Subject: load port for our wafer tools

Hello,

We build 300 mm wafer tools and need 300 load ports a year. This is the station on the tool's front that takes a sealed wafer pod, opens it without letting room air reach the wafers, and counts the 25 wafers. Some of our customers still run open 200 mm cassettes, so we also need a removable, covered adapter for those.

SEMI fixes much of it. Pods sit 900 mm above the floor on the E57 pin pattern, with their centre at most 250 mm from the mounting plane when set down. Doors follow E62: 365 x 307 mm, centre 166.5 mm above the pins' feet, 166 mm from the pod's centre, two keys that turn 90 degrees. Handoff follows E84. Pods weigh up to 9 kg.

Our mounting plane lies 10 mm ahead of the tool's steelwork, which has an opening 412 mm wide, bolts 255 mm either side of centre and three more above the opening at 160 mm pitch. The tool gives 24 V at 10 A, air at 5 bar and vacuum of at least 70 kPa.

Please stay within 600 mm of width, 600 mm out from the mounting plane and 120 mm behind it, where our robot works. Everything together may weigh 100 kg, and two technicians must be able to change a port without lifting gear. Floors vary, so allow 8 mm of height adjustment either way.

A pod must be open 10 s after it is set down, and we want 400,000 openings between failures. A power cut must not drop anything, fingers must be safe, and a wafer that has slid out must not be struck. Ports are wiped with diluted alcohol.

We aim at 9,000 euros each. Our contract maker casts, moulds, prints, welds, machines and folds sheet, assembles electronics, and buys from the usual catalogues.

**Design reasoning**

**From the mounting plane to the pod's centre**

The standards leave little freedom in depth. An 8 mm port plate, a 3 mm window trim and a 1 mm gap put the pod's door 12 mm ahead of the mounting plane. Its centre lies 166 mm further out, so a docked pod stands at 178 mm. The limit of 250 mm leaves 72 mm for docking. A stroke of 70 mm puts the undocked centre at 248 mm.

The stage carries a 9 kg pod, or an adapter of an estimated 9 to 10 kg with another 2 kg of cassette and wafers on it. The foam seal round the port door pushes back: about 7,750 mm² at 4 kPa is 31 N.

**Taking the door away in 120 mm**

A port door hinged at its side would swing 365 mm into a space of 120 mm. So the door draws straight back 60 mm, then drops. Its rearmost screw heads stop 104 mm behind the plane. A drop of 370 mm puts the top of the wafer-counting frame, which travels with the door, 40 mm below the window's edge.

The lift could stand on the tool side, but there it doesn't fit. Beside the door the 412 mm opening leaves 23.5 mm, and a size 15 carriage is 34 wide. Behind the door, whose back ends at 89.5 mm, 28 mm of rail and carriage reach 117.5 mm, which leaves 2.5 mm for a plate to carry the rails. So the lift and the slides of door and mapper stand in a cabinet on the room side, below the wafers. The arms of door and mapper pass through two slots only 16 mm wide.

**The lift sets the pace**

Clamping takes 0.4 s, docking 1.6 s, the keys 0.5 s, drawing back 0.9 s, and the mapper's two moves 1.3 s: 4.7 s in all. A small stepper with an 8 mm lead screw at 70 mm/s would need 5.3 s for the drop. That makes 10.0 s before any ramp. It also pushes only 90 N, and the lifted parts weigh an estimated 14 kg, or 137 N. An air cylinder is fast enough, but it doesn't know its height, which counting wafers requires.

The lift therefore gets a 100 W servo on a 16 x 5 ball screw. At 3,000 rpm it runs 250 mm/s, and 0.32 N m x 2π / 5 mm at 90% gives 360 N. A ball screw runs back under load, so the servo has a power-off brake. The three short horizontal moves (stage, door, mapper) share one cheap stepper, lead screw and rail size.

**One cylinder for both keys**

Two rotary drives could turn the keys separately and leave one behind. Instead a single 25 mm cylinder moves a bronze tie rod, which turns two cranks of 28.3 mm radius through 90°, 45° either side of their best lever. At the ends the lever is 20 mm, so the weaker stroke gives 206 N x 20 mm / 2 = 2 N m a key.

Two silicone cups grip the pod's door. With lips 38 mm across inside and 70 kPa they hold 2 x 79 = 158 N. The vacuum comes up through the registration pins.

**Holding the carrier on its pins**

A pawl rises through the stage under the pod's centre, turns 90° and is pushed down on the carrier's ledge by a 20 mm guided cylinder: 314 mm² x 0.5 MPa = 157 N. That force acts 80 mm ahead of the two rear pins and resists 12.6 N m of tipping, before the adapter's own weight helps. This matters when an operator swings the adapter's hood against its stop.

**Fingers and stray wafers**

Four light beams frame the docking gap, 5.5 mm ahead of the surround. A broken beam reverses the stage. Stage and door also close their last 25 mm at 25 mm/s and 50 N.

A beam sunk in the port plate, 22 mm beyond the wafers' edges, must be clear before the mapper's fingers enter. The shut port door stands only 16 mm from the wafers' edges, and the pod's own door on it comes closer still, so the mapper scans the stack again before closing. The adapter has its own beam, 5 mm beyond the edges of the cassette's wafers. Its hood stays locked until the adapter is clamped, the stage undocked and the port door shut.

**A frame that hangs itself up**

The backbone is the port plate, 8 mm aluminium with two 25 mm square posts. It weighs about 10 kg (0.465 m² x 8 mm x 2.7). The same plate in steel weighs 29 kg, and the extra 19 kg would leave little or nothing below the 100 kg limit. A welded frame would still need its rail seats machined afterwards. The plate is routed in one set-up, so rails, ball screw and window share one zero.

Bolting a port of 60 to 70 kg straight to the wall means holding it while the bolts are started. Instead a frame 10 mm thick stays on the tool. The port rolls up on four castors, 30 mm low, two studs enter its keyholes, and the two top bolts go in loosely. Raising it on its levelling feet hooks it behind the studs. Jack screws on two rest blocks then set the height, 10 mm either way, and the other four of the six M8 bolts go in from the front.

**Making 300 a year**

Moulded covers would need large tools for few parts. Most covers are 1.5 mm steel, laser-cut, folded and powder coated. Most structural parts are milled from 6061 plate or bar and anodised. The hood is 2 mm aluminium sheet, folded, with its sides welded in, and anodised. At 1.8 kg it weighs about as much as one of 5 mm polycarbonate. The pins, keys and pawl that bear on the pod are stainless: the three stage pins are hardened 440C, the door keys and pawl 17-4PH. Only the vacuum cup justifies a mould, and it is small.

Rails, screws, motors, cylinders, valves, sensors, guard lock, hinges and drag chain come from catalogues.

**Order of assembly**

Posts, trim and lift rails go on the port plate first, then the lift with both slides, then base, servo, castors, feet and table. The door is built on the bench and screwed to its arms, followed by the mapper. Stage, controls, harnesses and hoses come next, then the pan, side covers and fascia. The port is hung on its wall frame before surround, header and front cover close it, since these hide the bolts. The adapter comes last.

**Check against the brief**

- Pod centre: met, 248 mm undocked.
- Pin pattern and door interface: met; the pins' feet lie 900 mm above the floor, two pins 115 mm either side and 80 mm behind the pod's centre and one 120 mm ahead of it, and the 365 x 307 mm door is centred 166.5 mm higher, with two keys that turn 90°.
- E84 handoff: socket and signals provided; the sequence is to be tested.
- Pod of 9 kg: 88 N, or about 118 N with the loaded adapter, on four carriages rated 2.84 kN each; the stage's stiffness is to be tested.
- Cassette adapter: met; it stands on the same three pins and lifts off by two handles.
- Tool's opening and bolts: met; the widest moving part is 400 mm in 412 mm, and the wall frame's holes lie 255 mm either side and, above, at 160 mm pitch.
- Width: met, 540 of 600 mm.
- Out from the plane: met, 492 of 600 mm, and 542 mm while the hood swings.
- Behind the plane: met, 104 of 120 mm.
- Mass: estimated at 77 to 86 kg with adapter and wall frame; to be weighed.
- Change without lifting gear: missed. The port is wheeled without its adapter and with its door shut, and it tips most easily backward, at an estimated 10°, and forward at about 12° when its front castors swing in. That is too little for 60 to 70 kg on castors: before release it needs detachable outriggers behind and in front, which the model doesn't have yet. Their reach, their wheels and their fixing to the port have to be worked out, so that the rear ones come off only where the wall frame would catch it, and the front ones once it is bolted.
- Height adjustment: met, 10 mm either way against 8 mm.
- Open in 10 s: 6.2 s of motion; ramps and vacuum to be tested.
- Counting: the lift travels 255 mm with the fingers in, against 240 mm of stack; to be tested.
- Room air kept out: clean air sweeps the 1 mm gap; particle counts to be tested. The two arm slots also open into the cabinet, and the overpressure that keeps air flowing out through them has to be worked out.
- 400,000 openings: to be tested. In that time the brass nuts of the three slides travel 48 to 72 km, and they may well wear first. They are therefore service parts, changed at an interval that a wear run sets; each comes off by four screws once its motor is out.
- Power cut: the brake holds the lift, the air valves keep their state and the cups keep sucking; to be tested.
- Fingers: to be tested. The sill beam is muted for the stage's last 5 mm, where only the force limit guards the sill.
- Stray wafers: to be tested.
- Supply: 8 A peak expected of 10 A; to be tested. The forces above take the full 5 bar and 70 kPa; losses in regulators, valves and hoses have yet to be deducted.
- Alcohol: the acrylic windows are to be tested as screwed down, since alcohol can craze stressed acrylic; if it does, they need another clear material. The hood is aluminium because bends and cemented joints in polycarbonate allow water only; in return it hides the cassette from the operator.
- Price: not costed; the parts list has to be priced against the 9,000 euros. Folded covers, three like stepper drives and catalogue parts serve it.

One more open point: the seal takes 31 N of the 50 N allowed for the last of docking. That leaves 19 N for the cups, friction and cable drag, which are still to be measured; if they take more, the seal must become softer or narrower.

design.py (build123d, millimetres) builds the pieces and their assembly, and ends with product, the parts list, where each made piece names the folder of its shop programs. Part 1 of 7:

FILE: design.py
"""Load port for 300 mm wafer pods, with a hooded adapter for open 200 mm cassettes on its stage.

x runs across, y toward the tool (the wall is y = 0), z up from the floor."""
import math
from itertools import cycle
from typing import NamedTuple

from build123d import *


X, Y, Z = Vector(1, 0, 0), Vector(0, 1, 0), Vector(0, 0, 1)
SIDES = (-1, 1)
ON = (Align.CENTER, Align.CENTER, Align.MIN)
UNDER = (Align.CENTER, Align.CENTER, Align.MAX)
CUT = Mode.SUBTRACT

# Size 17 stepper motor with a Tr8 x 8 lead screw and a flanged nut
STEPPER_S, STEPPER_L, STEPPER_CORNER, STEPPER_FRONT, STEPPER_REAR = 42.3, 40, 4.5, 8, 9  # side, length, chamfer, and the two end caps
STEPPER_P, STEPPER_DEEP, STEPPER_PILOT, STEPPER_PH = 31, 4.5, 22, 2  # pitch and depth of the M3 holes, diameter and height of the pilot
STEPPER_D, STEPPER_SL = 8, 150  # lead screw
LEAD_NUT_D, LEAD_NUT_L, LEAD_NUT_SPIGOT, LEAD_NUT_FLANGE, LEAD_NUT_T, LEAD_NUT_PCD, LEAD_NUT_HOLE = 10.2, 15, 10, 22, 3.5, 16, 3.5
LEAD_NUT_Z = 78.5  # the flange's seat, with the nut half way along its screw

# Ball screw 16 x 5, and its nut
BALL_D, BALL_L = 16, 500
BALL_JOURNAL, BALL_JOURNAL_L, BALL_LOCK_L, BALL_DRIVE, BALL_DRIVE_L = 12, 36, 14, 10, 15  # fixed end, with the lock nut's thread
BALL_TAIL, BALL_TAIL_L, BALL_GROOVE, BALL_GROOVE_W = 10, 11, 9.6, 1.1  # free end, with the circlip's groove
BALL_ND, BALL_NL, BALL_FD, BALL_FT, BALL_FLAT = 28, 50, 48, 10, 40  # nut's body, flange, and width over the flats
BALL_PCD, BALL_ANGLES, BALL_NUT_Z = 38, (0, 45, 135, 180, 225, 315), BALL_L / 2
BALL_OIL, BALL_OIL_AT = 6, (0, -BALL_FLAT / 2, BALL_NUT_Z - BALL_FT / 2)  # tapped oil hole

# Grease nipple DIN 71412 B. It is turned so that the gun comes from the open front, between the mapper's lead screw and its left arm
NIPPLE_THREAD_L, NIPPLE_FLATS, NIPPLE_BODY, NIPPLE_KNEE, NIPPLE_LEAN, NIPPLE_TURN = 5.5, 9, 8, 4.5, 45, 35
NIPPLE_HEAD = [(3, 0), (3, 5), (2.45, 6.4), (2.45, 7.8), (3.25, 8.8), (3.25, 9.9), (1.6, 12.5)]

# Screw supports BK12 and BF12
SUPPORT_W, SUPPORT_H, SUPPORT_AXIS, SUPPORT_EAR, SUPPORT_TOP, SUPPORT_HOLES = 60, 43, 25, 32.5, 35, 46
BK_L, BK_COVER, BK_HOLES, BK_INNER_D, BK_INNER_L = 25, 5, 13, 19.8, 34
BF_L, BF_OD, BF_B = 20, 26, 8

# Profile rails: width, waist and height; pitch and number of their holes; the carriage's holes across and along
SLIDE_SECTION, SLIDE_RAIL_ROW, SLIDE_CARRIAGE_HOLES = (12, 10, 8), (25, 7), (20, 15)
LIFT_SECTION, LIFT_RAIL_ROW, LIFT_CARRIAGE_HOLES = (15, 11, 15), (60, 9), (26, 26)

# Servo motor with a 40 flange, and its driver
SERVO_S, SERVO_L, SERVO_FLANGE_T, SERVO_PCD, SERVO_SPIGOT, SERVO_OUTLET, SERVO_LEAD_ZS = 40, 106, 5, 46, 30, 26, (-45, -98)
DRIVER_L, DRIVER_CASE, DRIVER_W, DRIVER_H, DRIVER_FLANGE_T, DRIVER_SCREWS, DRIVER_SOCKET_Z = 118, 100, 76, 34, 4, 109, 20
DRIVER_SOCKETS = {"supply": (-30, 1, 10.6, 15.4, 8), "control": (10, 1, 20.2, 6.1, 5), "motor": (-20, -1, 24, 11.4, 6),
                  "encoder": (15, -1, 10.3, 7.3, 6)}

# Round cylinder 25 x 40 to ISO 6432; lengths count from its front shoulder
LATCH_BORE, LATCH_TUBE, LATCH_ROD, LATCH_ROD_PITCH, LATCH_NOSE, LATCH_EYE_W, LATCH_EYE_R, LATCH_PIVOT = 25, 26.5, 10, 1.25, 22, 16, 12, 8
LATCH_CAP_R, LATCH_BARREL, LATCH_REAR, LATCH_PORTS, LATCH_EYE, LATCH_THREAD, LATCH_MAGNET = 15, (-87, -17), -104, (-8, -96), -116, (28, 50), -72
LATCH_SWITCH_H, LATCH_SWITCH_TURN = 19.5, -50

# Push-in fittings M5 and G1/8 for 4 mm tube, valve island, regulator and pressure switch
FITTING_D, FITTING_H, FITTING_REACH = 10.5, 12, 18.5
GAS_D, GAS_PITCH, GAS_L = 9.73, 0.907, 5  # G1/8
VALVES, VALVE_PITCH, VALVE_ROWS, ISLAND_L, ISLAND_W, ISLAND_H, ISLAND_SCREWS = 4, 12, (5.5, 14.5), 72, 50, 20, 62
REGULATOR_S, REGULATOR_L, REGULATOR_NECK, REGULATOR_PORT_X, REGULATOR_PORT_Z = 24, 26, 14, 6, -18
REGULATOR_GAUGE_PORT = (0, -4, -REGULATOR_L)
DISPLAY_S, DISPLAY_BEZEL, DISPLAY_DEPTH, DISPLAY_PORT_Z, SCREEN_W, SCREEN_H, SCREEN_Y = 30, 33, 16, -26, 23, 17, 2

# Sensors, fan and castor
EYE_W, EYE_L, EYE_H, EYE_HOLES = 11, 26, 16, 14
LIMIT_W, LIMIT_L, LIMIT_H, LIMIT_SCREWS = 8, 24, 10, 15
PROTRUSION_H, PROTRUSION_SCREWS, PROTRUSION_BEAK, PLUNGER_L = 8, 20, 11, 14
GUARD_DEPTH, GUARD_LENS, JAMB_EYE_W, JAMB_EYE_L, JAMB_EYE_SCREWS = 36, 32, 8, 16, 9  # the hand guard's sensors
HEAD_EYE_W, HEAD_EYE_L, SILL_EYE_W, SILL_EYE_L, SILL_EYE_BAND, SILL_EYE_SCREWS = 8, 35, 7, 32, 30, 20
MAP_EYE_T, MAP_EYE_H, MAP_EYE_ENDS, MAP_EYE_HOLES = 3, 10, (-1.5, 24.5), (11, 20)  # the mapper's; lengths count from the lens
FAN_S, FAN_H, FAN_PITCH, FAN_BLADES = 80, 25, 71.5, 7
CASTOR_PLATE, CASTOR_HOLES, CASTOR_T = (36, 41), (28, 32), 2
CASTOR_TRAIL, SWIVEL_D, SWIVEL_H, CROWN_T, KING_PIN = 14, 28, 5, 3, 6

# D-sub socket with 25 contacts
DSUB_FLANGE, DSUB_FLANGE_T, DSUB_POSTS, DSUB_BODY, DSUB_DEPTH = (53, 12.5), 1, 47.04, (38, 10.4), 15

# Push button 19
PUSH_BARREL, PUSH_THREAD_L, PUSH_DEPTH, PUSH_HEAD, PUSH_HEAD_H = 19, 16, 30, 22, 2
PUSH_BUTTON, PUSH_TRAVEL, PUSH_TAB_PITCH, PUSH_TAB_L = 14.5, 2.5, 4.75, 7
PUSH_NUT_FLATS, PUSH_NUT_H, PUSH_NUT_Z = 22, 3, -5

# Hole plug 13
PLUG_HOLE, PLUG_HEAD, PLUG_L = 13, 16.5, 9.5

# Data sheet of the drag chain
CHAIN_HI, CHAIN_BI = 18, 37  # inside height and width
CHAIN_HG, CHAIN_BA = 23, 48  # outside height and width
CHAIN_R, CHAIN_P = 48, 31  # bend radius and link pitch
CHAIN_BR, CHAIN_HOLES = 30, 28  # length of an end bracket, and the pitch of its holes
CHAIN_EAR, CHAIN_SOLE = 8, 1  # the moving bracket's ears lap the last link, and its sole keeps the links off the hanger
CHAIN_WALL, CHAIN_LAP_X = (CHAIN_HG - CHAIN_HI) / 2, (CHAIN_BA + CHAIN_BI) / 4

# Pod interface: SEMI E15.1 load height, E57 kinematic coupling, E62 door
LOAD_H = 900
PIN_SPOTS = [(-115, 80), (115, 80), (0, -120)]
PIN_D, PIN_H, PIN_SEAT, GROOVE_APEX, GROOVE_REACH = 12, 13, 8, 14.5, (0.78, 1.12)
PIN_SHANK, PIN_FILLET = PIN_SEAT + 0.03, 0.6
DOOR_W, DOOR_H, DOOR_R = 365, 307, 20
DOOR_Z = LOAD_H + 166.5
DOOR_FROM_AXIS, POD_GAP = 166, 1  # the docked pod's flange stands off the window trim by this gap
KEY_X, KEY_STEM, KEY_HEAD_L, KEY_HEAD_T = 129, 5, 13, 4
CUP_SPOTS = [(70, 105), (-70, -105)]
REG_PIN_D, REG_PIN_PROUD = 9, 11

# Travels
DOCK_STROKE, DOOR_STROKE, LIFT_STROKE, MAPPER_STROKE = 70, 60, 370, 45
LATCH_STROKE, CLAMP_STROKE, PAWL_SWING, HOOD_SWING = 40, 15, 90, 100
LIFT_OVERRUN, BOLT_STROKE = 3, 6

# Wall frame
WALL_W, WALL_T, WALL_OPENING = 540, 10, 412
WALL_Z0, WALL_SEAM_LOW, WALL_SEAM_MID, WALL_Z1 = 35, 116, 718, 1398
WALL_HOLE_X, WALL_HOLE_D, WALL_ACCESS_D = 255, 9, 16
WALL_HOLE_END, WALL_FOOT_HOLE, UPPER_ACCESS, LOWER_ACCESS = 15, 46, 77, 40  # from the ends of a stile
WALL_HEAD_H, WALL_HEAD_PITCH = 70, 160
SILL_W, SILL_H, SILL_T, SILL_SCREW_X, SILL_SCREW_Z = 450, 42, 8, 216, 66
SILL_BAY, SILL_WEB_YS = 404, (1, 7)  # its middle is set back between the stiles, so that the lowered port passes
REST_W, REST_L, REST_H, REST_SCREWS = 23, 31, 12, 12
# The port is wheeled up to the wall upright, 30 low, with its feet and jack screws wound in, and the two top bolts go loosely into their slots.
# The feet then raise it, which hooks its keyholes behind two studs: at working height it can't leave the wall, even with all bolts out.
# The jack screws are run down on to their rests and set the load height, 10 either way; the six wall bolts stand in slots
HEIGHT_TRIM, WALL_BOLT_ZS, WALL_BOLT_SUNK = 10, (180, 935, 1335), 8
JACK_D, JACK_L, JACK_HEAD_H, JACK_FLATS, WASHER_D, WASHER_T = 8, 60, 5.3, 13, 16, 1.6
STUD_X, STUD_Z, STUD_D, STUD_L, STUD_THREAD_L, KEYHOLE_D = 80, 1338, 8, 10, 9, 20

# Frame
SHEET = 1.5
HALF = 235
PLATE_T, PLATE_HALF, PLATE_TONGUE = 8, 232.5, 200
REST_Z, PLATE_TOP = 95, 1386
POST, POST_X, POST_Z0 = 25, 220, 138
POST_Y = -PLATE_T - POST
FACE_Y = POST_Y - SHEET
BASE_Z, BASE_T, BASE_HALF, BASE_TOE_HALF, BASE_FRONT = 78, 12, PLATE_HALF, 211, -316
BASE_TOP = BASE_Z + BASE_T
CABINET_Y, NOTCH_Y, NOTCH_Z = -250, -85, 116
UPRIGHT_W, UPRIGHT = 25, 20
UPRIGHT_Y, INNER_HALF = CABINET_Y + 2 * SHEET + UPRIGHT / 2, POST_X - UPRIGHT_W / 2
TABLE_TOP, NOSE_Z, NOSE_Y, NOSE_R = 848, 752, -492, 52
NOSE_X = HALF - NOSE_R
TABLE_T, TABLE_INSET = 12, 3
TABLE_FACE = TABLE_TOP - SHEET
TABLE_Z = TABLE_FACE - TABLE_T
BEARER_X, BEARER_T, BEARER_L = 201, 12, 447
BEARER_Z = NOSE_Z + 2 * SHEET
FOOT_X, FOOT_Y = 205, -100
CASTOR_X, CASTOR_Y, CASTOR_H, WHEEL_D, WHEEL_W = 191, -295, 48, 38, 14
REAR_CASTOR_X, REAR_CASTOR_Y = 175, -20  # as high as the swivelling front pair, and under both base and port plate
AXLE_DROP, WHEELED_DROP = CASTOR_H - WHEEL_D / 2, BASE_Z - CASTOR_H
PLATE_SHOULDER = REST_Z + WHEELED_DROP + 3
WALL_SLOTS = [(z - HEIGHT_TRIM, z + drop) for z, drop in zip(WALL_BOLT_ZS, (HEIGHT_TRIM, HEIGHT_TRIM, WHEELED_DROP))]
POST_SCREW_ZS, BASE_SCREW_PITCH, BEARER_SCREW_ZS = (260, 530, 800, 1080, 1298), 100, (12, 58)
TABLE_SCREW_YS, TABLE_SCREW_PITCH, TABLE_DOWEL_X = (-70, -185, -300, -415), 110, 145
# Pockets and windows that lighten base, bearers and table
BASE_POCKET_W, BASE_POCKET_L, BASE_POCKET_DEPTH, BASE_POCKET_Y, BASE_POCKET_PITCHES = 110, 85, 8, -165, (220, 100)
SERVO_PIT_W, SERVO_PIT_L, SERVO_DROP = 40, 22, 13  # the servo drops out of its coupling into this pit, and is drawn forward
BEARER_WINDOW_L, BEARER_WINDOW_H, BEARER_WINDOW_PITCH, BEARER_WINDOWS = 80, 36, 100, 4
TABLE_WINDOWS = [((130, 185), (-320, -60)), ((40, 150), (-437, -345))]  # x and y of those on the right
TABLE_NOTCH_X, TABLE_NOTCH_Y, TABLE_WELL_X, TABLE_WELL_YS = POST_X - 16, POST_Y - 4, -40, (-313, -114)

# Covers
FRONT_HALF, FRONT_Y, FRONT_R, FRONT_FLANGE_X = 213, -332, 21, 229
FRONT_SCREW_ZS = (119, 319, 519, 719)
REAR_FLANGE_Z, REAR_FLANGE_L, RETURN_W = 430, 460, 23
NOSE_TAB_Y, NOSE_TAB_L, NOSE_TAB_W = -395, 50, 42
FASCIA_LIP = 26
DECK_Y, DECK_T = -335, 3
DECK_TOP = TABLE_FACE + DECK_T
JAMB_X, JAMB_Z0, JAMB_Z1 = 205, 896, 1252
HEADER_Z0, HEADER_Z1, LEGEND_W, LEGEND_H = 1290, 1389, 322, 16
HEADER_SCREW_X, HEADER_SCREW_Z = 181, 1352
LAMP_Z, LAMP_PITCH, LAMP_COUNT, LAMP_HOLE = 1277, 38.5, 8, 12.2
LAMP_XS = [(k - (LAMP_COUNT - 1) / 2) * LAMP_PITCH for k in range(LAMP_COUNT)]
LEGEND_Z, LEGEND_WINDOW_W, LEGEND_WINDOW_H, LEGEND_LAP, LEGEND_DROP = HEADER_Z0 + LEGEND_H / 2, 11, 12, 10, 14
PANE_H = 20
EYE_X, EYE_ZS, EYE_SIZE, EYE_T, EYE_SCREW = 203.5, (875, 1269), 32, 2, 11.5
# Four beams frame the docking gap, 5.5 ahead of the surround, so that a finger breaks one before stage or carrier closes on it:
# one up each jamb to a reflector, one across the head, and a band across the sill from 8 over the table top
BEAM_X, JAMB_EYE_Z, HEAD_BEAM_Z, HEAD_EYE_TOE, HEAD_EYE_SCREWS = 200, 879, 1242, 5, (10, 24)
SILL_EYE_X, SILL_EYE_Z = 192, 871
EYE_RISE, EYE_FOOT, EYE_PLAY = 10, 9, 1  # the sensors' noses stand through the surround, under the hollow windows
TRIM_W, TRIM_T, TRIM_Z0, TRIM_Z1, DOOR_GAP = 390, 3, 898, 1262, 3
TRIM_CORNER, SIGHT_D, SIGHT_AT = 10, 7, (-62, DOOR_H / 2 + 11)
GRILLE_X, GRILLE_Z, GRILLE_W, GRILLE_H = -136, 691, 104, 60
GRILLE_SLOT, GRILLE_PITCHES, GRILLE_COUNTS, GRILLE_INSET = (18, 3), (21, 6), (4, 8), 4.5
DISPLAY_X, DISPLAY_Z, DISPLAY_T = 56, 682, 15
REGULATOR_Z, KNOB_D, KNOB_PROUD = 653, 13, 10
BUTTON_AT, PLUG_AT, PRESENCE_AT = (162, -463), (-165, -240), (-174, -468)
READER_Y, READER_W, READER_D, READER_H = -435, 70, 45, 51
PRESENCE_W, PRESENCE_H, PRESENCE_EYE_Z, PRESENCE_SCREW_XS = 12, 31, 19.5, (18, 31)
PRESENCE_FOOT_L, PRESENCE_FOOT_W, PRESENCE_FOOT_Y = 38, 18, 15
PRESENCE_T, PRESENCE_NECK = 3, 21
PRESENCE_RISE, PRESENCE_TURN = 20, 20  # the beam climbs and turns inward, and meets a carrier 90 to 180 away
DECK_SCREW_X, DECK_SCREW_Y, FASCIA_SCREW_X, FASCIA_SCREW_Y = 216, -376, 110, NOSE_Y + 18
SURROUND_SCREW_X, SURROUND_SCREW_ZS = 224, (905, 1243)
SIDE_PIN_ZS, PAN_SCREW_YS, TOP_SCREW_X, TOP_SCREW_YS = (230, 630), (-275, -442), 114, (-275, -128)
TRIM_SCREW_PITCH, TRIM_SCREW_ZS, READER_SCREWS, BUTTON_ROOM = 120, (TRIM_Z0 + 5, TRIM_Z1 - 5), 50, 30

# Stage
DOOR_SHUT_Y = -PLATE_T - TRIM_T - POD_GAP
AXIS_Y = DOOR_SHUT_Y - DOOR_FROM_AXIS - DOCK_STROKE
STAGE_HALF, STAGE_FRONT, STAGE_REAR, STAGE_R, STAGE_Z = 128, -378, -108, 50, 853
DOCK_T, END_BLOCK_T = 10, 8
DOCK_Z = LOAD_H - DOCK_T
RUNNER_XS, RUNNER_L, RUNNER_Y = (-27, 18), 84, -242
LINK_Y, DOCK_MOTOR_Y = -304, -328
SKIRT_SCREWS = [(-71, 5), (71, 5), (37, 27)]
SKIRT_END_SCREW_Z, LINK_SCREWS, LINK_END, FRONT_BLOCK_SCREWS, REAR_BLOCK_SCREWS = 25, 26, 21, 110, 180
SWITCH_SPOTS = [(-116, 52), (116, 52), (26, -108), (-56, -98), (56, -98)]  # three for placement, two for the carrier type
CONTACT_AT, ADAPTER_SENSOR_AT = (-101, 116), (-70, 119)
BRIDGE_SWITCH, BRIDGE_RELIEF_D, BRIDGE_RELIEF = (-116, 25), 14, 3  # a pod presses this switch; the adapter is relieved over it
CONTACT_L, CONTACT_W, CONTACT_FLANGE, CONTACT_SCREWS, CONTACT_PITCH, CONTACT_POLES = 20, 8, 2, 28, 2.54, 5

# Hold-down: a guided cylinder raises a rotary table with the pawl, which turns and is drawn down on the carrier's ledge
# Its 157 N keep an empty pod on its pins against the door seal, and the adapter against the 13 N m of opening its hood.
CLAMP_X, CLAMP_W, CLAMP_L, CLAMP_H, CLAMP_BORE, CLAMP_ROD, CLAMP_GUIDES = 39, 36, 83, 52, 20, 10, 54
CLAMP_CAP, CLAMP_PISTON, CLAMP_PLATE_T, CLAMP_DROP = 6, 8, 8, 80
CLAMP_PORTS, CLAMP_SLOTS, SWITCH_SLOT, SWITCH_SCREW_Z = [(-8, -16), (6, -42)], (14, 6), 3.5, -4
CARRIER_T, CARRIER_TOP = 6, DOCK_Z - CLAMP_DROP
CLAMP_HOLES, CLAMP_PLATE_HOLES, ROTARY_SCREWS = (24, 72), (18, 70), 56
ROTARY_W, ROTARY_L, ROTARY_BODY, ROTARY_H, ROTARY_D, ROTARY_PORTS = 38, 74, 25, 31, 30, [(-8, 18), (8, 18)]
SPINDLE_D, SPINDLE_FLATS, SPINDLE_FLAT_L, SPINDLE_FLANGE, SPINDLE_FLANGE_T, SPINDLE_PCD, SPINDLE_PILOT = 8, 5.94, 3.5, 28, 4, 20, 10
SPINDLE_Z = CARRIER_TOP + ROTARY_H
PAWL_L, PAWL_W, PAWL_T, PAWL_HUB, PAWL_SEAT, PAWL_LEAD, LEDGE_T = 26, 10, 4, 5, 2, 1, 4
PAWL_Z = LOAD_H - PAWL_T

# The three horizontal slides: miniature 12 rails and a size 17 stepper with a Tr8 x 8 screw
SLIDE_X, SLIDE_RAIL_L, SLIDE_H, SLIDE_SPAN = 90, 170, 13, 60
SLIDE_Y, SLIDE_RAIL_Y, SLIDE_MOTOR_Y = -96, -130, -225
SLIDE_W, SLIDE_L, SLIDE_T = 210, 88, 8
MOTOR_AXIS, MOTOR_SEAT, MOUNT_T, MOUNT_EAR, LEAD = 36, STEPPER_PILOT + 0.1, 10, 10, 8
NUT_BLOCK_W, NUT_BLOCK_T, NUT_BLOCK_H = 42, 12, 28
ARM_X, ARM_T, ARM_H, ARM_FRONT = 60, 12, 36, -135
STOP_D, STOP_H, STOP_X = 12, 18, 40
DOCK_STOP_X = SLIDE_X + RUNNER_XS[0] + STOP_D / 2
LIMIT_X, LIMIT_OUT = -71, 10
MOUNT_W, MOUNT_FOOT, MOUNT_SCREWS, LEAD_NUT_SEAT, NUT_BLOCK_SCREWS = 44, 70, 60, 10.5, 30
SLIDE_NOTCH_W, SLIDE_NOTCH_Y, ARM_SCREWS, ARM_POCKET_Y, ARM_POCKET_DEPTH = 60, -6, 20, 103, 7

# Lift: 15 rails, a 16 x 5 ball screw and a 40 flange servo with brake
LIFT_Z, LIFT_T = 690, 15
LIFT_MID, LIFT_TOP = LIFT_Z + LIFT_T / 2, LIFT_Z + LIFT_T
LIFT_X, LIFT_RAIL_Z, LIFT_RAIL_L, LIFT_H, LIFT_CARRIAGE_ZS = 150, 440, 520, 28, (590, 655)
BRACKET_W, BRACKET_L, BRACKET_H, BRACKET_T, BRACKET_FLANGE = 38, 94, 122, 12, 10
BRACKET_Y = -PLATE_T - LIFT_H
SCREW_AXIS, SCREW_Z, SCREW_LEAD, BALL_NUT_SEAT = SUPPORT_AXIS, 300, 5, BALL_ND + 0.1
SCREW_Y = -PLATE_T - SCREW_AXIS
COUPLING_Z, SERVO_Z, SERVO_BRACKET_T, SERVO_SEAT = SCREW_Z - 72, SCREW_Z - 86, 8, SERVO_SPIGOT + 0.02
SERVO_BRACKET_W, SERVO_BRACKET_H, SERVO_BRACKET_NOSE, SERVO_BRACKET_GAP, SERVO_BRACKET_SCREWS, SERVO_BRACKET_ZS = 76, 42, 23, 44, 60, (18, 34)
BRACKET_SCREWS, BRACKET_SCREW_YS, LIFT_WINDOW_W, LIFT_WINDOW_YS = 26, (-26, -82), 110, (-180, -68)
NIPPLE_BAY_W, NIPPLE_BAY_DEPTH = 28, 6
LIFT_LIMIT_X, LIFT_LIMIT_OUT = 22.5 - LIFT_X, 18
LIFT_STOP_X, LIFT_STOP_W, LIFT_STOP_T, LIFT_STOP_H, LIFT_STOP_SCREWS = 88, 32, 22, 24, 18
BUFFER_D, BUFFER_H, BUFFER_STUD, BUFFER_OUT = 15, 8, 10, 12
DOOR_ARM_Z = LIFT_TOP + SLIDE_H + SLIDE_T
MAPPER_ARM_Z = LIFT_Z - SLIDE_H - SLIDE_T - ARM_H

# Port door; depths count from its face
DOOR_Y = DOOR_SHUT_Y + DOOR_STROKE
DOOR_FACE_T, SEAL_W, SEAL_BAND, SEAL_T, DOOR_SCREW_INSET = 3, 6.5, 6, 4.5, 17.5
POD_SWITCH = (9, 135)
DOOR_T, DOOR_FLOOR, DOOR_WALL, DOOR_BOSS = 40, 7, 8, 17
DOOR_INSIDE, DOOR_BACK = DOOR_Y + DOOR_FLOOR, DOOR_Y + DOOR_T
RIB_X, RIB_W, RIB_H = 22, 14, 64
EXTENSION_T, EXTENSION_W, EXTENSION_LAP = 10, 80, 72
SPINE_T, SPINE_FOOT, SPINE_HEAD = 15, 100, 52
KEY_SEAT, KEY_BEARINGS, CRANK_AT, CRANK_T, TIE_T, TIE_PLAY = 15.99, (7, 12), 18, 6, 4, 0.5
CRANK_W, CRANK_BORE, CRANK_ANGLE, CRANK_PIN = 16, 8.03, 135, 3
THROW = LATCH_STROKE / 2
CRANK_R = THROW / math.sin(math.radians(45))
LUG_X, LUG_Z, LATCH_AT = KEY_X - THROW, -52, 23.5
PUSH_ROD_L, PUSH_ROD_SQ, PUSH_ROD_STEP, PUSH_ROD_SEAT = 32, 16, 9, CRANK_AT + CRANK_T - LATCH_AT
TIE_EYE, TIE_EYES = 6, [(-KEY_X, 0), (KEY_X, 0), (KEY_X, LUG_Z + THROW)]
REG_THREAD, REG_END, REG_PORT_DEPTH, REG_VENT, REG_VENT_AT = 10, DOOR_BOSS + 2, 6, 2, 1.5
REG_PILOT, REG_SHOULDER, REG_FLATS, REG_COLLAR_AT, REG_RELIEF = 13, DOOR_FLOOR + 3, 17, 3, 1.5
CUP_WEB, CUP_SQUEEZE = 2, 0.3
CUP_SECTION = [(REG_PILOT / 2, DOOR_FLOOR), (13, DOOR_FLOOR), (20, -0.5), (20, -1), (19, -1),
               (12, DOOR_FLOOR - CUP_WEB), (REG_PILOT / 2, DOOR_FLOOR - CUP_WEB)]
CLIP_GROOVE = 0.75
KEY_SHANK = 8.005  # k5 in the 688 bearings
KEY_SLOT = 1.5  # after a fault, a screwdriver turns the keys through a plugged hole in the rear panel
KEY_COLLAR, KEY_NECK, KEY_BOSS, KEY_HOLE, CUP_BOSS, CUP_RECESS, PIVOT_BOSS = 20, 5, 30, 14, 52, 44, 18
TRAY_R, REAR_SCREW_X, REAR_SCREW_PITCH, RIB_SCREW_Z, EXTENSION_FOOT = 45, 100, 180, 10, 140
TIE_W, ROD_NUT_AT, ROD_NUT_H = 14, 29, 5
LATCH_X = LUG_X - PUSH_ROD_L - ROD_NUT_H - ROD_NUT_AT
PIVOT_X, PIVOT_AT = LATCH_X + LATCH_EYE, LATCH_AT - LATCH_EYE_W / 2

# Mapper
MAPPER_HALF, MAPPER_BAR, MAPPER_T, MAPPER_TOP = 200, 12, 8, 1240
FINGER_X, FINGER_Z, FINGER_L, FINGER_T = 84.5, 1232, 68, 8
MAPPER_FOOT, MAPPER_KNEE, FINGER_W, FINGER_ROOT, FINGER_TAPER, FINGER_SCREWS = 180, 60, 20, 13, 22, 11
MAP_FROM, MAP_TO = -35, -290  # the lift's travel while the fingers are in
# The beam dips 3 into the stack. The fingers clear a wafer that has slid out by 24; the protrusion beam, sunk in the port plate, sees it at 22.5.
# That beam guards only the fingers. Before the door shuts, the mapper runs up the stack again with its beam 3 clear of the wafers' edges.
WAFER_EDGE = DOOR_SHUT_Y - DOOR_FROM_AXIS + 150
MAPPER_BEAM_Y = WAFER_EDGE - 3 + MAPPER_STROKE
PROTRUSION_X, PROTRUSION_Y, PROTRUSION_GROOVE_W, PROTRUSION_GROOVE = 10, -6, 8, 7

# Adapter
ADAPTER_Z, ADAPTER_T, ADAPTER_HALF, ADAPTER_FRONT = 905, 15, 194, -397
ADAPTER_TOP = ADAPTER_Z + ADAPTER_T
ADAPTER_REAR = AXIS_Y + DOOR_FROM_AXIS
WING_ROOT_Y, WING_TIP_Y = -325, -310
HOOD_HALF, HOOD_FRONT, HOOD_TOP, HOOD_R, HOOD_T = 145, -395, 1229, 30, 2
HOOD_H = HOOD_TOP - ADAPTER_TOP
SEAM_TOP_Y, SEAM_FOOT_Y, SEAM_KNEE, SEAM_GAP = -133, -180, 12, 1
CHEEK_T, CHEEK_FOOT_W, CHEEK_FOOT_L = 4, 30, 72
FLANGE_T, FLANGE_R, HINGE_BAR_T = 20, 20, 15
HINGE_X, HINGE_L, HINGE_LEAF, HINGE_T, KNUCKLE_R = 91, 50, 20, 3, 4.5
HINGE_Y, KNUCKLE_L, HINGE_PIN, HINGE_TAIL = SEAM_TOP_Y - SEAM_GAP / 2, HINGE_L / 5, 4, 6.5
DOUBLER_W, DOUBLER_T, DOUBLER_INSET, HINGE_WASHER_D, HINGE_WASHER_T = 60, 4, 2, 9, 0.8
HINGE_GRIP = HOOD_T + DOUBLER_T + HINGE_WASHER_T
PAD_X, PAD_Y, PAD_W, PAD_L, PAD_T = 117, -282, 27, 40, 4
HANDLE_SPAN, HOOD_HANDLE_Z, HOOD_HANDLE_H = 112, 971, 32
CARRY_X, CARRY_Y, CARRY_KNEE, CARRY_OUT, CARRY_H = 180, -228, 12, 30, 43
LOCK_Y, LOCK_Z, LOCK_W, LOCK_L, LOCK_H, LOCK_SCREW_Y = -141.5, 995.5, 29, 67, 65, 10
LOCK_LUG_Y, LOCK_LUG_Z, LOCK_LUG_W, LOCK_LUG_T = -15, -44, 10, 2
LOCK_HOLE, LOCK_LEAD_Y = 14, LOCK_Y + LOCK_SCREW_Y
TARGET_Y, TARGET_Z, TARGET_T = -188, 980, 6.5
# The target's tongue enters the interlock, where a sprung bolt holds it until the solenoid draws the bolt back
TONGUE_T, TONGUE_W, TONGUE_L, BOLT_Y, BOLT_D, BOLT_L, BOLT_TIP = 3, 12, 31, -165, 6, 19, 2
CASSETTE_Y, CASSETTE_PLATE_T = AXIS_Y + 50, 5  # the small wafer's edge lies where a 300 mm wafer's would
CASSETTE_Z = ADAPTER_TOP + CASSETTE_PLATE_T
SEAT_SWITCH_X = 60
CHANNEL_W, CHANNEL_DEPTH, SEAT_SWITCH_H, SEAT_SWITCH_SCREWS = 14, 8, 7, 17  # for the adapter's switches and wires
CHANNEL_Y, CHANNEL_Z = AXIS_Y + CONTACT_AT[1], ADAPTER_TOP - CHANNEL_DEPTH
# The contact board lies sunk in the underside; its sockets stand up into a bay at the channel's end
CONTACT_BOARD_L, CONTACT_BOARD_W, CONTACT_SUNK, CONTACT_ROW_X, CONTACT_BOARD_SCREWS = 30, 36, 2, -6, 20
CONTACT_BOARD_X, CONTACT_Z = CONTACT_AT[0] - CONTACT_ROW_X, ADAPTER_Z + CONTACT_SUNK
BAY_X, BAY_L, BAY_W, BAY_DEPTH = -67, 48, 36, 12
# The adapter's own beam stands in the cassette's mouth, docked or not. It sees a wafer that has slid out by 5; the shut door is 16 away
MOUTH_BEAM_Y = WAFER_EDGE - DOCK_STROKE + 5
MOUTH_EYE_W, MOUTH_EYE_H, MOUTH_EYE_ENDS, MOUTH_EYE_HOLES = 10, 7, (-21, 3), (-17, -8)  # lengths count from the lens
CLAMPED = ADAPTER_Z + LEDGE_T - PAWL_Z
CASSETTE_HALF, H_BAR, SLOT_FIRST, SLOT_PITCH, SLOT_H, SLOTS = 108, 6.35, 25.4, 6.35, 1.8, 25  # SEMI E1 200 mm cassette
GUIDE_L, GUIDE_W, GUIDE_H, GUIDE_LEAD, GUIDE_PLAY = 60, 14, 10, 2.5, 0.2
GUIDE_SCREWS, SIDE_GUIDE_Y, CASSETTE_PLATE_HALF, CASSETTE_PLATE_YS = 40, 74, CASSETTE_HALF + 18, (-122, 112)
KEY_GUIDE_X, KEY_GUIDE_Y = 101, -88  # a cassette that is turned round stands on these guides, off its seat switches
CHEEK_SCREW_X, CHEEK_SCREW_YS, HINGE_SCREWS, HINGE_SCREW_Y, PAD_SCREWS = 163, (SEAM_FOOT_Y + 18, SEAM_FOOT_Y + 60), 34, 13, 14
FLANGE_SCREW_X, FLANGE_SCREW_ZS, HINGE_BAR_SCREW_YS, LOCK_SCREWS, TARGET_SCREWS = 30, (60, 240), (-10, -38), 44, 26

# Controls
PANEL_Y, PANEL_T, PANEL_Z, PANEL_H = -279, 3, 300, 330
BOARD_X, BOARD_Z, BOARD_W, BOARD_H, BOARD_T = -70, 320, 220, 150, 1.6
LAMP_BOARD_W, LAMP_BOARD_H = 330, 26
JUNCTION_L, JUNCTION_W, JUNCTION_SCREWS, JUNCTION_SOCKETS = 72, 32, (-22, 30), range(-16, 25, 10)
FAN_Y, OUTLET_PITCH, OUTLET_W, OUTLET_LS = -180, 12, 8, (52, 72, 72, 72, 72, 52)
INLET_Z, SOCKET_XS, UNION_XS, EARTH_AT = 135, (-170, -135, -85), (110, 150), (-170, -PLATE_T, 190)
GAUGE_BACK, GAUGE_Z, GAUGE_H, GAUGE_W, GAUGE_FOOT, GAUGE_TOP, GAUGE_BEND = 8, 645, 42, 170, 500, 718, 25
DRIVER_AT, ISLAND_AT, PROTRUSION_ZS = (115, PANEL_Y, 210), (116, PANEL_Y, 425), (870, 1310)
TALL_STANDOFF, SHORT_STANDOFF, BOARD_INSET, PANEL_SCREWS, GAUGE_SCREWS = 10, 6, 5, 180, 26
TABLE_JUNCTION_AT, STAGE_JUNCTION_AT, LIFT_JUNCTION_Y = (-118, -94, TABLE_Z), (-28, AXIS_Y + 88, DOCK_Z), BRACKET_Y - 42

# Cable ways
TIE_MOUNT_L, TIE_MOUNT_W, TIE_H, TIE_SEAT, TIE_SLOT_W, TIE_SLOT_H = 13, 8, 7, 4.5, 3.6, 1.3
TIE_BASE_S, TIE_BASE_T, TIE_BASE_H, TIE_BRIDGE = 13, 1.5, 4, 7
CHAIN_X, CHAIN_Z, ANCHOR_T, CHAIN_LINKS = 195, 469, 6, (7, 1)  # straight links on the fixed and on the moving side
CHAIN_Y, CHAIN_RISE = UPRIGHT_Y + UPRIGHT / 2 + ANCHOR_T, (CHAIN_LINKS[0] - CHAIN_LINKS[1]) * CHAIN_P
HANGER_Y, CHAIN_SEAT, CHAIN_TIE_Z, LANE_PITCH = CHAIN_Y + 2 * CHAIN_R + CHAIN_HG, CHAIN_BR + 20, CHAIN_Z - CHAIN_BR - 12, 18
ANCHOR_SCREW_X, ANCHOR_SCREW_ZS, HANGER_LEG, HANGER_SCREW_YS = POST_X + 4, (CHAIN_Z - 8, CHAIN_Z - 42), 63, (22, 56)
GROMMET_X, GROMMET_ZS, GROMMET_HOLE = 173, (345, 392), 35
WING_X, WING_Y, LIFT_FRONT = LIFT_X + BRACKET_W / 2, BRACKET_Y - BRACKET_L, SLIDE_MOTOR_Y - 3
GROOVE_Y, GROOVE_W, GROOVE_DEPTH, GROOVE_ZS = 5, 8, 6, (710, 1315)  # in the posts
ARM_ROOM, DOOR_ENTRY_X, DOOR_ENTRY_Y, DOOR_ENTRY_D = 28, 44, DOOR_BACK - 13, 14
WIRE_HOLE, TABLE_HOLE_X, SILL_HOLE_X, TABLE_HOLE_Y, LIMIT_HOLE_YS = 16, 175, -25, -22, (-246, -168)
PRESENCE_LEAD, PRESENCE_HOLE = (PRESENCE_AT[0] + 13, PRESENCE_AT[1] + 36), 6

# What the ten sockets of each junction board take
JUNCTIONS = {
    "table": ["UNDOCKED", "DOCKED", None, "HAND_RIGHT", "PROTRUSION", "PRESENCE", "BUTTON", None, "HAND_LOW", "HAND_LEFT"],
    "stage": ["CLAMPED", "UNCLAMPED", "PLACED_FRONT", "TYPE_B", "PLACED_RIGHT", "TYPE_A", "PLACED_LEFT", "SEATED", "HOOD_UNLOCK", "HOOD_SHUT"],
    "lift": ["MAPPER_IN", "MAPPER_OUT", None, None, "WAFER", "DOOR_SHUT", "DOOR_BACK", "LATCHED", "UNLATCHED", "POD_DOOR"],
}
# SEMI E84: the signals, and their contacts in the D-sub socket
HANDOFF_IN = {"VALID": 14, "CS_0": 15, "CS_1": 16, "TR_REQ": 18, "BUSY": 19, "COMPT": 20, "CONT": 21}
HANDOFF_OUT = {"L_REQ": 1, "U_REQ": 2, "READY": 4, "HO_AVBL": 7, "ES": 8}
HANDOFF = {"+24V": 23, "GND": 24, **HANDOFF_IN, **HANDOFF_OUT, "SIGNAL_COM": 25}
PHASES = ("A2", "A1", "B1", "B2")
AIR_LINES = ("latch", "unlatch", "clamp", "unclamp", "turn", "return")
# The controller's sockets J1, J2 and so on, with the net on each pin
SOCKETS = {
    "supply": ["+24V_IN", "GND"],
    "host": ["+24V", "GND", "HOST_TX", "HOST_RX", "PORT_OPEN", "ROBOT_CLEAR", "HOOD_SHUT", "LIFT_LOOP", "STOP_LOOP"],
    "handoff": list(HANDOFF),
    "servo supply": ["+24V_DRIVE", "GND"],
    "servo control": ["+24V", "GND", "LIFT_STEP", "LIFT_DIR", "LIFT_ENABLE", "LIFT_READY", "LIFT_ARRIVED"],
    **{f"{axis} motor": [f"{axis.upper()}_{phase}" for phase in PHASES] for axis in ("dock", "door", "mapper")},
    **{name: ["+24V", "GND", *inputs] for name, inputs in JUNCTIONS.items()},
    "lamps": ["+24V", "GND", "HAND_TOP", "+5V", "LAMP_DATA", "LAMP_LATCH", "GND", "LAMP_CLOCK"],
    "reader": ["+24V", "GND", "READER_TX", "READER_RX"],
    "valves": ["+24V_VALVES", *[f"{line.upper()}_VALVE" for line in (*AIR_LINES, "vent")]],
    "fan": ["+24V", "FAN"],
    **{net.lower().replace("_", " "): ["+24V", "GND", net] for net in ("LIFT_LOW", "LIFT_HIGH", "VACUUM_GOOD", "AIR_GOOD")},
}
# The lamp board's sockets along its top edge
LAMP_SOCKETS = [(-105, SOCKETS["lamps"]), (-142, ["+24V", "GND", "HAND_TOP"]), (142, ["+24V", "GND"]), (40, ["+24V", "GND"])]
# The spring contacts' nets, and the contact board's sockets along its right edge
ADAPTER_PINS = ["+24V_ADAPTER", "GND", "HOOD_SHUT", "HOOD_UNLOCK", "SEATED"]
ADAPTER_SOCKETS = {"interlock": (11.5, ADAPTER_PINS[3::-1]), "mouth beam": (1.5, ["+24V_ADAPTER", "GND", "WAFERS_IN"]),
                   "right seat": (-6.5, ["WAFERS_IN", "SEAT_LINK"]), "left seat": (-13.5, ["SEATED", "SEAT_LINK"])}


# ---------------------------------------------------------------- Places

def facing(at, way):
    """A place whose z axis points along way."""
    return Location(Plane(Vector(at), Y if abs(way.X) > 0.5 else X, way))


def grid(dx, dy, z=0):
    return [(a * dx / 2, b * dy / 2, z) for a in SIDES for b in SIDES]


def ring(d, z=0, angles=(45, 135, 225, 315)):
    return [(d / 2 * math.cos(math.radians(a)), d / 2 * math.sin(math.radians(a)), z) for a in angles]


def row(pitch, count):
    return [(k - (count - 1) / 2) * pitch for k in range(count)]


def pair(x, y, z):
    """Right and left, the left one turned about the upright."""
    return [Pos(x, y, z), Pos(-x, y, z) * Rot(0, 0, 180)]


def in_door(x, z, depth=0):
    """A place in the port door, looking from its face to its back."""
    return facing((x, DOOR_Y + depth, DOOR_Z + z), Y)


OVER = Rot(0, 180, 0)
ALONG_Y = Rot(-90, 0, 0)
STILE_X = (WALL_W + WALL_OPENING) / 4
DOCK_BED, DOOR_BED, MAPPER_BED = Pos(0, 0, TABLE_FACE), Pos(0, 0, LIFT_TOP), Pos(0, 0, LIFT_Z) * OVER
LIFT_BEDS = (DOOR_BED, MAPPER_BED)
# Dock, door and mapper: bed, middle of the rails, middle of the carriages, their front and rear end of travel
SLIDES = [(DOCK_BED, RUNNER_Y + DOCK_STROKE / 2, RUNNER_Y, RUNNER_Y, RUNNER_Y + DOCK_STROKE),
          (DOOR_BED, SLIDE_RAIL_Y, SLIDE_Y, SLIDE_Y - DOOR_STROKE, SLIDE_Y),
          (MAPPER_BED, SLIDE_RAIL_Y, SLIDE_Y, SLIDE_Y - MAPPER_STROKE, SLIDE_Y)]
MOUNTS = [Pos(0, DOCK_MOTOR_Y, TABLE_Z) * OVER, *[bed * Pos(0, SLIDE_MOTOR_Y, 0) for bed in LIFT_BEDS]]
STEPPERS = [mount * Pos(0, 0, MOTOR_AXIS) * ALONG_Y * Rot(0, 0, socket) for mount, socket in zip(MOUNTS, (90, 90, -90))]
LEAD_NUTS = [Pos(0, LINK_Y, TABLE_Z - MOTOR_AXIS), *[bed * Pos(0, SLIDE_Y - SLIDE_L / 2, MOTOR_AXIS) for bed in LIFT_BEDS]]
KEYS = [in_door(s * KEY_X, 0) for s in SIDES]
CRANKS = [key * Pos(0, 0, CRANK_AT) * Rot(0, 0, CRANK_ANGLE) for key in KEYS]
LATCH = Location(Plane((LATCH_X, DOOR_Y + LATCH_AT, DOOR_Z + LUG_Z), -Y, X))
CASTORS = [Pos(s * CASTOR_X, CASTOR_Y + CASTOR_TRAIL, BASE_Z) for s in SIDES]
REAR_CASTORS = [Pos(s * REAR_CASTOR_X, REAR_CASTOR_Y, BASE_Z) for s in SIDES]
LIFT_STOPS = [Pos(s * LIFT_STOP_X, -PLATE_T - BUFFER_OUT, 0) * end for s in SIDES
              for end in (Pos(0, 0, LIFT_Z - LIFT_STROKE - LIFT_OVERRUN - BUFFER_H), Pos(0, 0, LIFT_TOP + LIFT_OVERRUN + BUFFER_H) * OVER)]
PRESENCE = Pos(*PRESENCE_AT, DECK_TOP) * Rot(0, 0, -PRESENCE_TURN)
PRESENCE_EYE = PRESENCE * Rot(PRESENCE_RISE, 0, 0) * Pos(0, PRESENCE_T, PRESENCE_EYE_Z) * Rot(0, 0, 180) * Rot(90, 0, 0)
HEAD_EYES = [facing((s * BEAM_X, -PLATE_T, HEAD_BEAM_Z), -Y) for s in SIDES]
HANDOFF_SOCKET = facing((SOCKET_XS[2], 0, INLET_Z), Y)
HINGES = [Pos(s * HINGE_X, HINGE_Y, HOOD_TOP) for s in SIDES]
LAMPS = [facing((x, FACE_Y, LAMP_Z), -Y) for x in LAMP_XS]
DISPLAYS = [facing((s * DISPLAY_X, FRONT_Y + GAUGE_BACK, DISPLAY_Z), -Y) for s in SIDES]
REGULATORS = [facing((s * DISPLAY_X, FRONT_Y + GAUGE_BACK, REGULATOR_Z), -Y) for s in SIDES]
# Under the table, under the dock plate, on the lift base's left edge; the cable's socket looks to the front
JUNCTION_SEATS = [Location(Plane(at, Y, way))
                  for at, way in ((TABLE_JUNCTION_AT, -Z), (STAGE_JUNCTION_AT, -Z), ((-WING_X, LIFT_JUNCTION_Y, LIFT_MID), -X))]
CLAMP, ROTARY = Pos(CLAMP_X, AXIS_Y, DOCK_Z), Pos(0, AXIS_Y, CARRIER_TOP)
CLAMP_SWITCHES = [CLAMP * Rot(0, 0, 180) * Pos(CLAMP_W / 2, y, rise - CLAMP_CAP - CLAMP_STROKE - CLAMP_PISTON)
                  for y, rise in zip(CLAMP_SLOTS, (CLAMPED, 0))]

PLACES = {
    "Wall stile upper": pair(STILE_X, WALL_T / 2, WALL_SEAM_MID),
    "Wall stile lower": pair(STILE_X, WALL_T / 2, WALL_SEAM_LOW),
    "Wall stile foot": pair(STILE_X, WALL_T / 2, WALL_Z0),
    "Wall head": [Pos(0, WALL_T / 2, WALL_Z1)],
    "Wall stud": [facing((s * STUD_X, 0, STUD_Z), -Y) for s in SIDES],
    "Wall sill": [Pos(0, 0, WALL_Z0)],
    "Rest block": [Pos(s * POST_X, 0, REST_Z) for s in SIDES],
    "Port plate": [Pos(0, 0, BASE_Z)],
    "Post": [Pos(s * POST_X, POST_Y + POST / 2, POST_Z0) for s in SIDES],
    "Jack screw": [Pos(s * POST_X, POST_Y + POST / 2, REST_Z + JACK_HEAD_H) * OVER for s in SIDES],
    "Jack nut": [Pos(s * POST_X, POST_Y + POST / 2, POST_Z0) * OVER for s in SIDES],
    "Wall washer": [facing((s * POST_X, POST_Y + WALL_BOLT_SUNK, z), Y) for s in SIDES for z in WALL_BOLT_ZS],
    "Window trim": [Pos(0, -PLATE_T, DOOR_Z)],
    "Base plate": [Pos(0, 0, BASE_Z)],
    "Upright": [Pos(s * POST_X, UPRIGHT_Y, BASE_TOP) for s in SIDES],
    "Bearer": [Pos(s * BEARER_X, -PLATE_T, BEARER_Z) for s in SIDES],
    "Table plate": [Pos(0, 0, TABLE_Z)],
    "Levelling foot": [Pos(s * FOOT_X, FOOT_Y, 0) for s in SIDES],
    "Foot nut": [Pos(s * FOOT_X, FOOT_Y, BASE_Z) * OVER for s in SIDES],
    "Castor plate": CASTORS,
    "Castor fork": CASTORS,
    "Castor wheel": [castor * facing((0, -CASTOR_TRAIL, -AXLE_DROP), X) for castor in CASTORS],
    "Rear castor fork": REAR_CASTORS,
    "Rear castor wheel": [castor * facing((0, 0, -AXLE_DROP), X) for castor in REAR_CASTORS],

    "Side cover right": [Pos(HALF, 0, BASE_TOP)],
    "Side cover left": [Pos(-HALF, 0, BASE_TOP)],
    "Front cover": [Pos(0, FRONT_Y, BASE_TOP)],
    "Grille": [facing((GRILLE_X, FRONT_Y, GRILLE_Z), -Y)],
    "Table pan": [Pos(0, 0, NOSE_Z + SHEET)],
    "Fascia": [Pos(0, NOSE_Y, NOSE_Z)],
    "Top cover": [Pos(0, 0, TABLE_FACE)],
    "Deck": [Pos(0, 0, TABLE_FACE)],
    "Surround": [Pos(0, FACE_Y, TABLE_TOP)],
    "Header": [Pos(0, FACE_Y, HEADER_Z0)],
    "Legend strip": [facing((0, POST_Y + SHEET, LAMP_Z), -Y)],
    "Legend pane": [facing((0, POST_Y + SHEET, LEGEND_Z), Y)],
    "Sensor window": [facing((s * EYE_X, FACE_Y, EYE_ZS[high]), -Y) * Rot(0, 0, 90 * k)
                      for k, (s, high) in enumerate([(1, 1), (-1, 1), (-1, 0), (1, 0)])],
    "Header standoff": [facing((s * HEADER_SCREW_X, -PLATE_T, HEADER_SCREW_Z), -Y) for s in SIDES],
    "Hole plug": [Pos(*PLUG_AT, TABLE_TOP), in_door(KEY_X, 0, DOOR_T + SHEET)],
    "Lamp bezel": LAMPS,
    "Lamp lens": LAMPS,
    "Lamp nut": [lamp * Pos(0, 0, -2 * SHEET) * OVER for lamp in LAMPS],
    "Gauge panel": [Pos(0, FRONT_Y + GAUGE_BACK, GAUGE_Z)],
    "Pressure display": DISPLAYS,
    "Display screen": DISPLAYS,
    "Display clip": DISPLAYS,
    "Air regulator": REGULATORS[1:],
    "Vacuum regulator": REGULATORS[:1],
    "Regulator nut": REGULATORS,
    "Load button": [Pos(*BUTTON_AT, DECK_TOP)],
    "Load button cap": [Pos(*BUTTON_AT, DECK_TOP)],
    "Load button nut": [Pos(*BUTTON_AT, TABLE_FACE - PUSH_NUT_H - PUSH_NUT_Z)],
    "Carrier reader": [Pos(0, READER_Y, DECK_TOP)],
    "Reader bezel": [Pos(0, READER_Y, DECK_TOP)],
    "Deck bush": [facing((*PRESENCE_LEAD, DECK_TOP), -Z)],
    "Presence bracket": [PRESENCE],
    "Beam sensor": [PRESENCE_EYE],
    "Jamb beam sensor": [facing((s * BEAM_X, -PLATE_T, JAMB_EYE_Z), -Y) for s in SIDES],
    "Head beam sensor": HEAD_EYES[:1],
    "Head beam light": HEAD_EYES[1:],
    "Sill beam sensor": [facing((-SILL_EYE_X, -PLATE_T, SILL_EYE_Z), -Y)],
    "Sill beam light": [facing((SILL_EYE_X, -PLATE_T, SILL_EYE_Z), -Y)],

    "Reflector": [*[eye * facing((0, -HEAD_EYE_TOE, GUARD_LENS), -Y) for eye in HEAD_EYES], facing((0, MOUTH_BEAM_Y, HOOD_TOP - HINGE_BAR_T), -Z)],
    "Protrusion sensor": [facing((PROTRUSION_X, 0, z), Y) * Rot(0, 0, turn) for z, turn in zip(PROTRUSION_ZS, (180, 0))],

    "Dock plate": [Pos(0, AXIS_Y, DOCK_Z)],
    "Stage runner": pair(SLIDE_X, RUNNER_Y, TABLE_FACE + SLIDE_H),
    "Stage front block": [Pos(0, STAGE_FRONT + SHEET + END_BLOCK_T / 2, STAGE_Z)],
    "Stage rear block": [Pos(0, STAGE_REAR - END_BLOCK_T / 2, STAGE_Z)],
    "Stage skirt": [Pos(0, STAGE_FRONT, STAGE_Z)],
    "Dock link": [Pos(0, LINK_Y, DOCK_Z)],
    "Kinematic pin": [Pos(x, AXIS_Y + y, LOAD_H) for x, y in PIN_SPOTS],
    "Clamp cylinder": [CLAMP],
    "Clamp rod": [CLAMP],
    "Clamp switch": CLAMP_SWITCHES,
    "Switch set screw": [switch * facing((3 - SWITCH_SLOT, 0, SWITCH_SCREW_Z), X) for switch in CLAMP_SWITCHES],
    "Clamp carrier": [ROTARY],
    "Rotary actuator": [ROTARY],
    "Rotary table": [ROTARY],
    "Pawl spindle": [Pos(0, AXIS_Y, SPINDLE_Z) * Rot(0, 0, -PAWL_SWING)],
    "Clamp pawl": [Pos(0, AXIS_Y, PAWL_Z) * Rot(0, 0, -PAWL_SWING)],
    "Spring contacts": [Pos(CONTACT_AT[0], CHANNEL_Y, DOCK_Z)],
    "Adapter sensor": [Pos(0, AXIS_Y, LOAD_H) * Pos(*ADAPTER_SENSOR_AT)],
    "Plunger switch": [*[Pos(x, AXIS_Y + y, LOAD_H) for x, y in SWITCH_SPOTS], in_door(*POD_SWITCH, DOOR_FACE_T) * OVER,
                       Pos(0, AXIS_Y, LOAD_H) * Pos(*BRIDGE_SWITCH)],

    "Slide rail": [bed * Pos(s * SLIDE_X, y, 0) for bed, y, *_ in SLIDES for s in SIDES],
    "Slide carriage": [bed * Pos(s * SLIDE_X, y + dy, 0) for bed, _, y, *_ in SLIDES for s in SIDES for dy in row(SLIDE_SPAN, 2)],
    "Motor mount": MOUNTS,
    "Stepper motor": STEPPERS,
    "Stepper stator": STEPPERS,
    "Lead screw": STEPPERS,
    "Lead nut": [seat * ALONG_Y * OVER * Rot(0, 0, 45) * Pos(0, 0, -LEAD_NUT_Z) for seat in LEAD_NUTS],
    "Slide plate": [bed * Pos(0, SLIDE_Y, SLIDE_H) for bed in LIFT_BEDS],
    "Nut block": [bed * Pos(0, SLIDE_Y - SLIDE_L / 2, SLIDE_H + SLIDE_T) for bed in LIFT_BEDS],
    "Slide arm": [bed * Pos(s * ARM_X, SLIDE_Y, SLIDE_H + SLIDE_T) for bed in LIFT_BEDS for s in SIDES],
    "End stop": [bed * Pos(x, y + s * (length + STOP_D) / 2, 0)
                 for (bed, _, _, *ends), x, length in zip(SLIDES, (DOCK_STOP_X, STOP_X, STOP_X), (RUNNER_L, SLIDE_L, SLIDE_L))
                 for s, y in zip(SIDES, ends)],
    "Limit sensor": [*[bed * Pos(LIMIT_X * Plane(bed).x_dir.X, y + s * (SLIDE_SPAN / 2 + LIMIT_OUT), 0)
                       for bed, _, _, *ends in SLIDES for s, y in zip(SIDES, ends)],
                     *[facing((LIFT_LIMIT_X, -PLATE_T, z), -Y)
                       for z in (LIFT_CARRIAGE_ZS[0] - LIFT_STROKE - LIFT_LIMIT_OUT, LIFT_CARRIAGE_ZS[1] + LIFT_LIMIT_OUT)]],

    "Lift rail": [facing((s * LIFT_X, -PLATE_T, LIFT_RAIL_Z), -Y) for s in SIDES],
    "Lift carriage": [facing((s * LIFT_X, -PLATE_T, z), -Y) * Rot(0, 0, turn) for s in SIDES for z, turn in zip(LIFT_CARRIAGE_ZS, (0, 180))],
    "Lift bracket": [Pos(s * LIFT_X, BRACKET_Y, LIFT_Z) for s in SIDES],
    "Lift base": [Pos(0, 0, LIFT_Z)],
    "Lift stop": LIFT_STOPS,
    "Lift buffer": LIFT_STOPS,
    "Ball screw": [Pos(0, SCREW_Y, SCREW_Z)],
    "Ball nut": [Pos(0, SCREW_Y, LIFT_Z - BALL_NUT_Z)],
    "Grease nipple": [Pos(0, SCREW_Y, LIFT_Z - BALL_NUT_Z) * facing(BALL_OIL_AT, -Y) * Rot(0, 0, -NIPPLE_TURN)],
    "Fixed support": [Pos(0, SCREW_Y, SCREW_Z) * Rot(0, 0, 180)],
    "Fixed support inner": [Pos(0, SCREW_Y, SCREW_Z)],
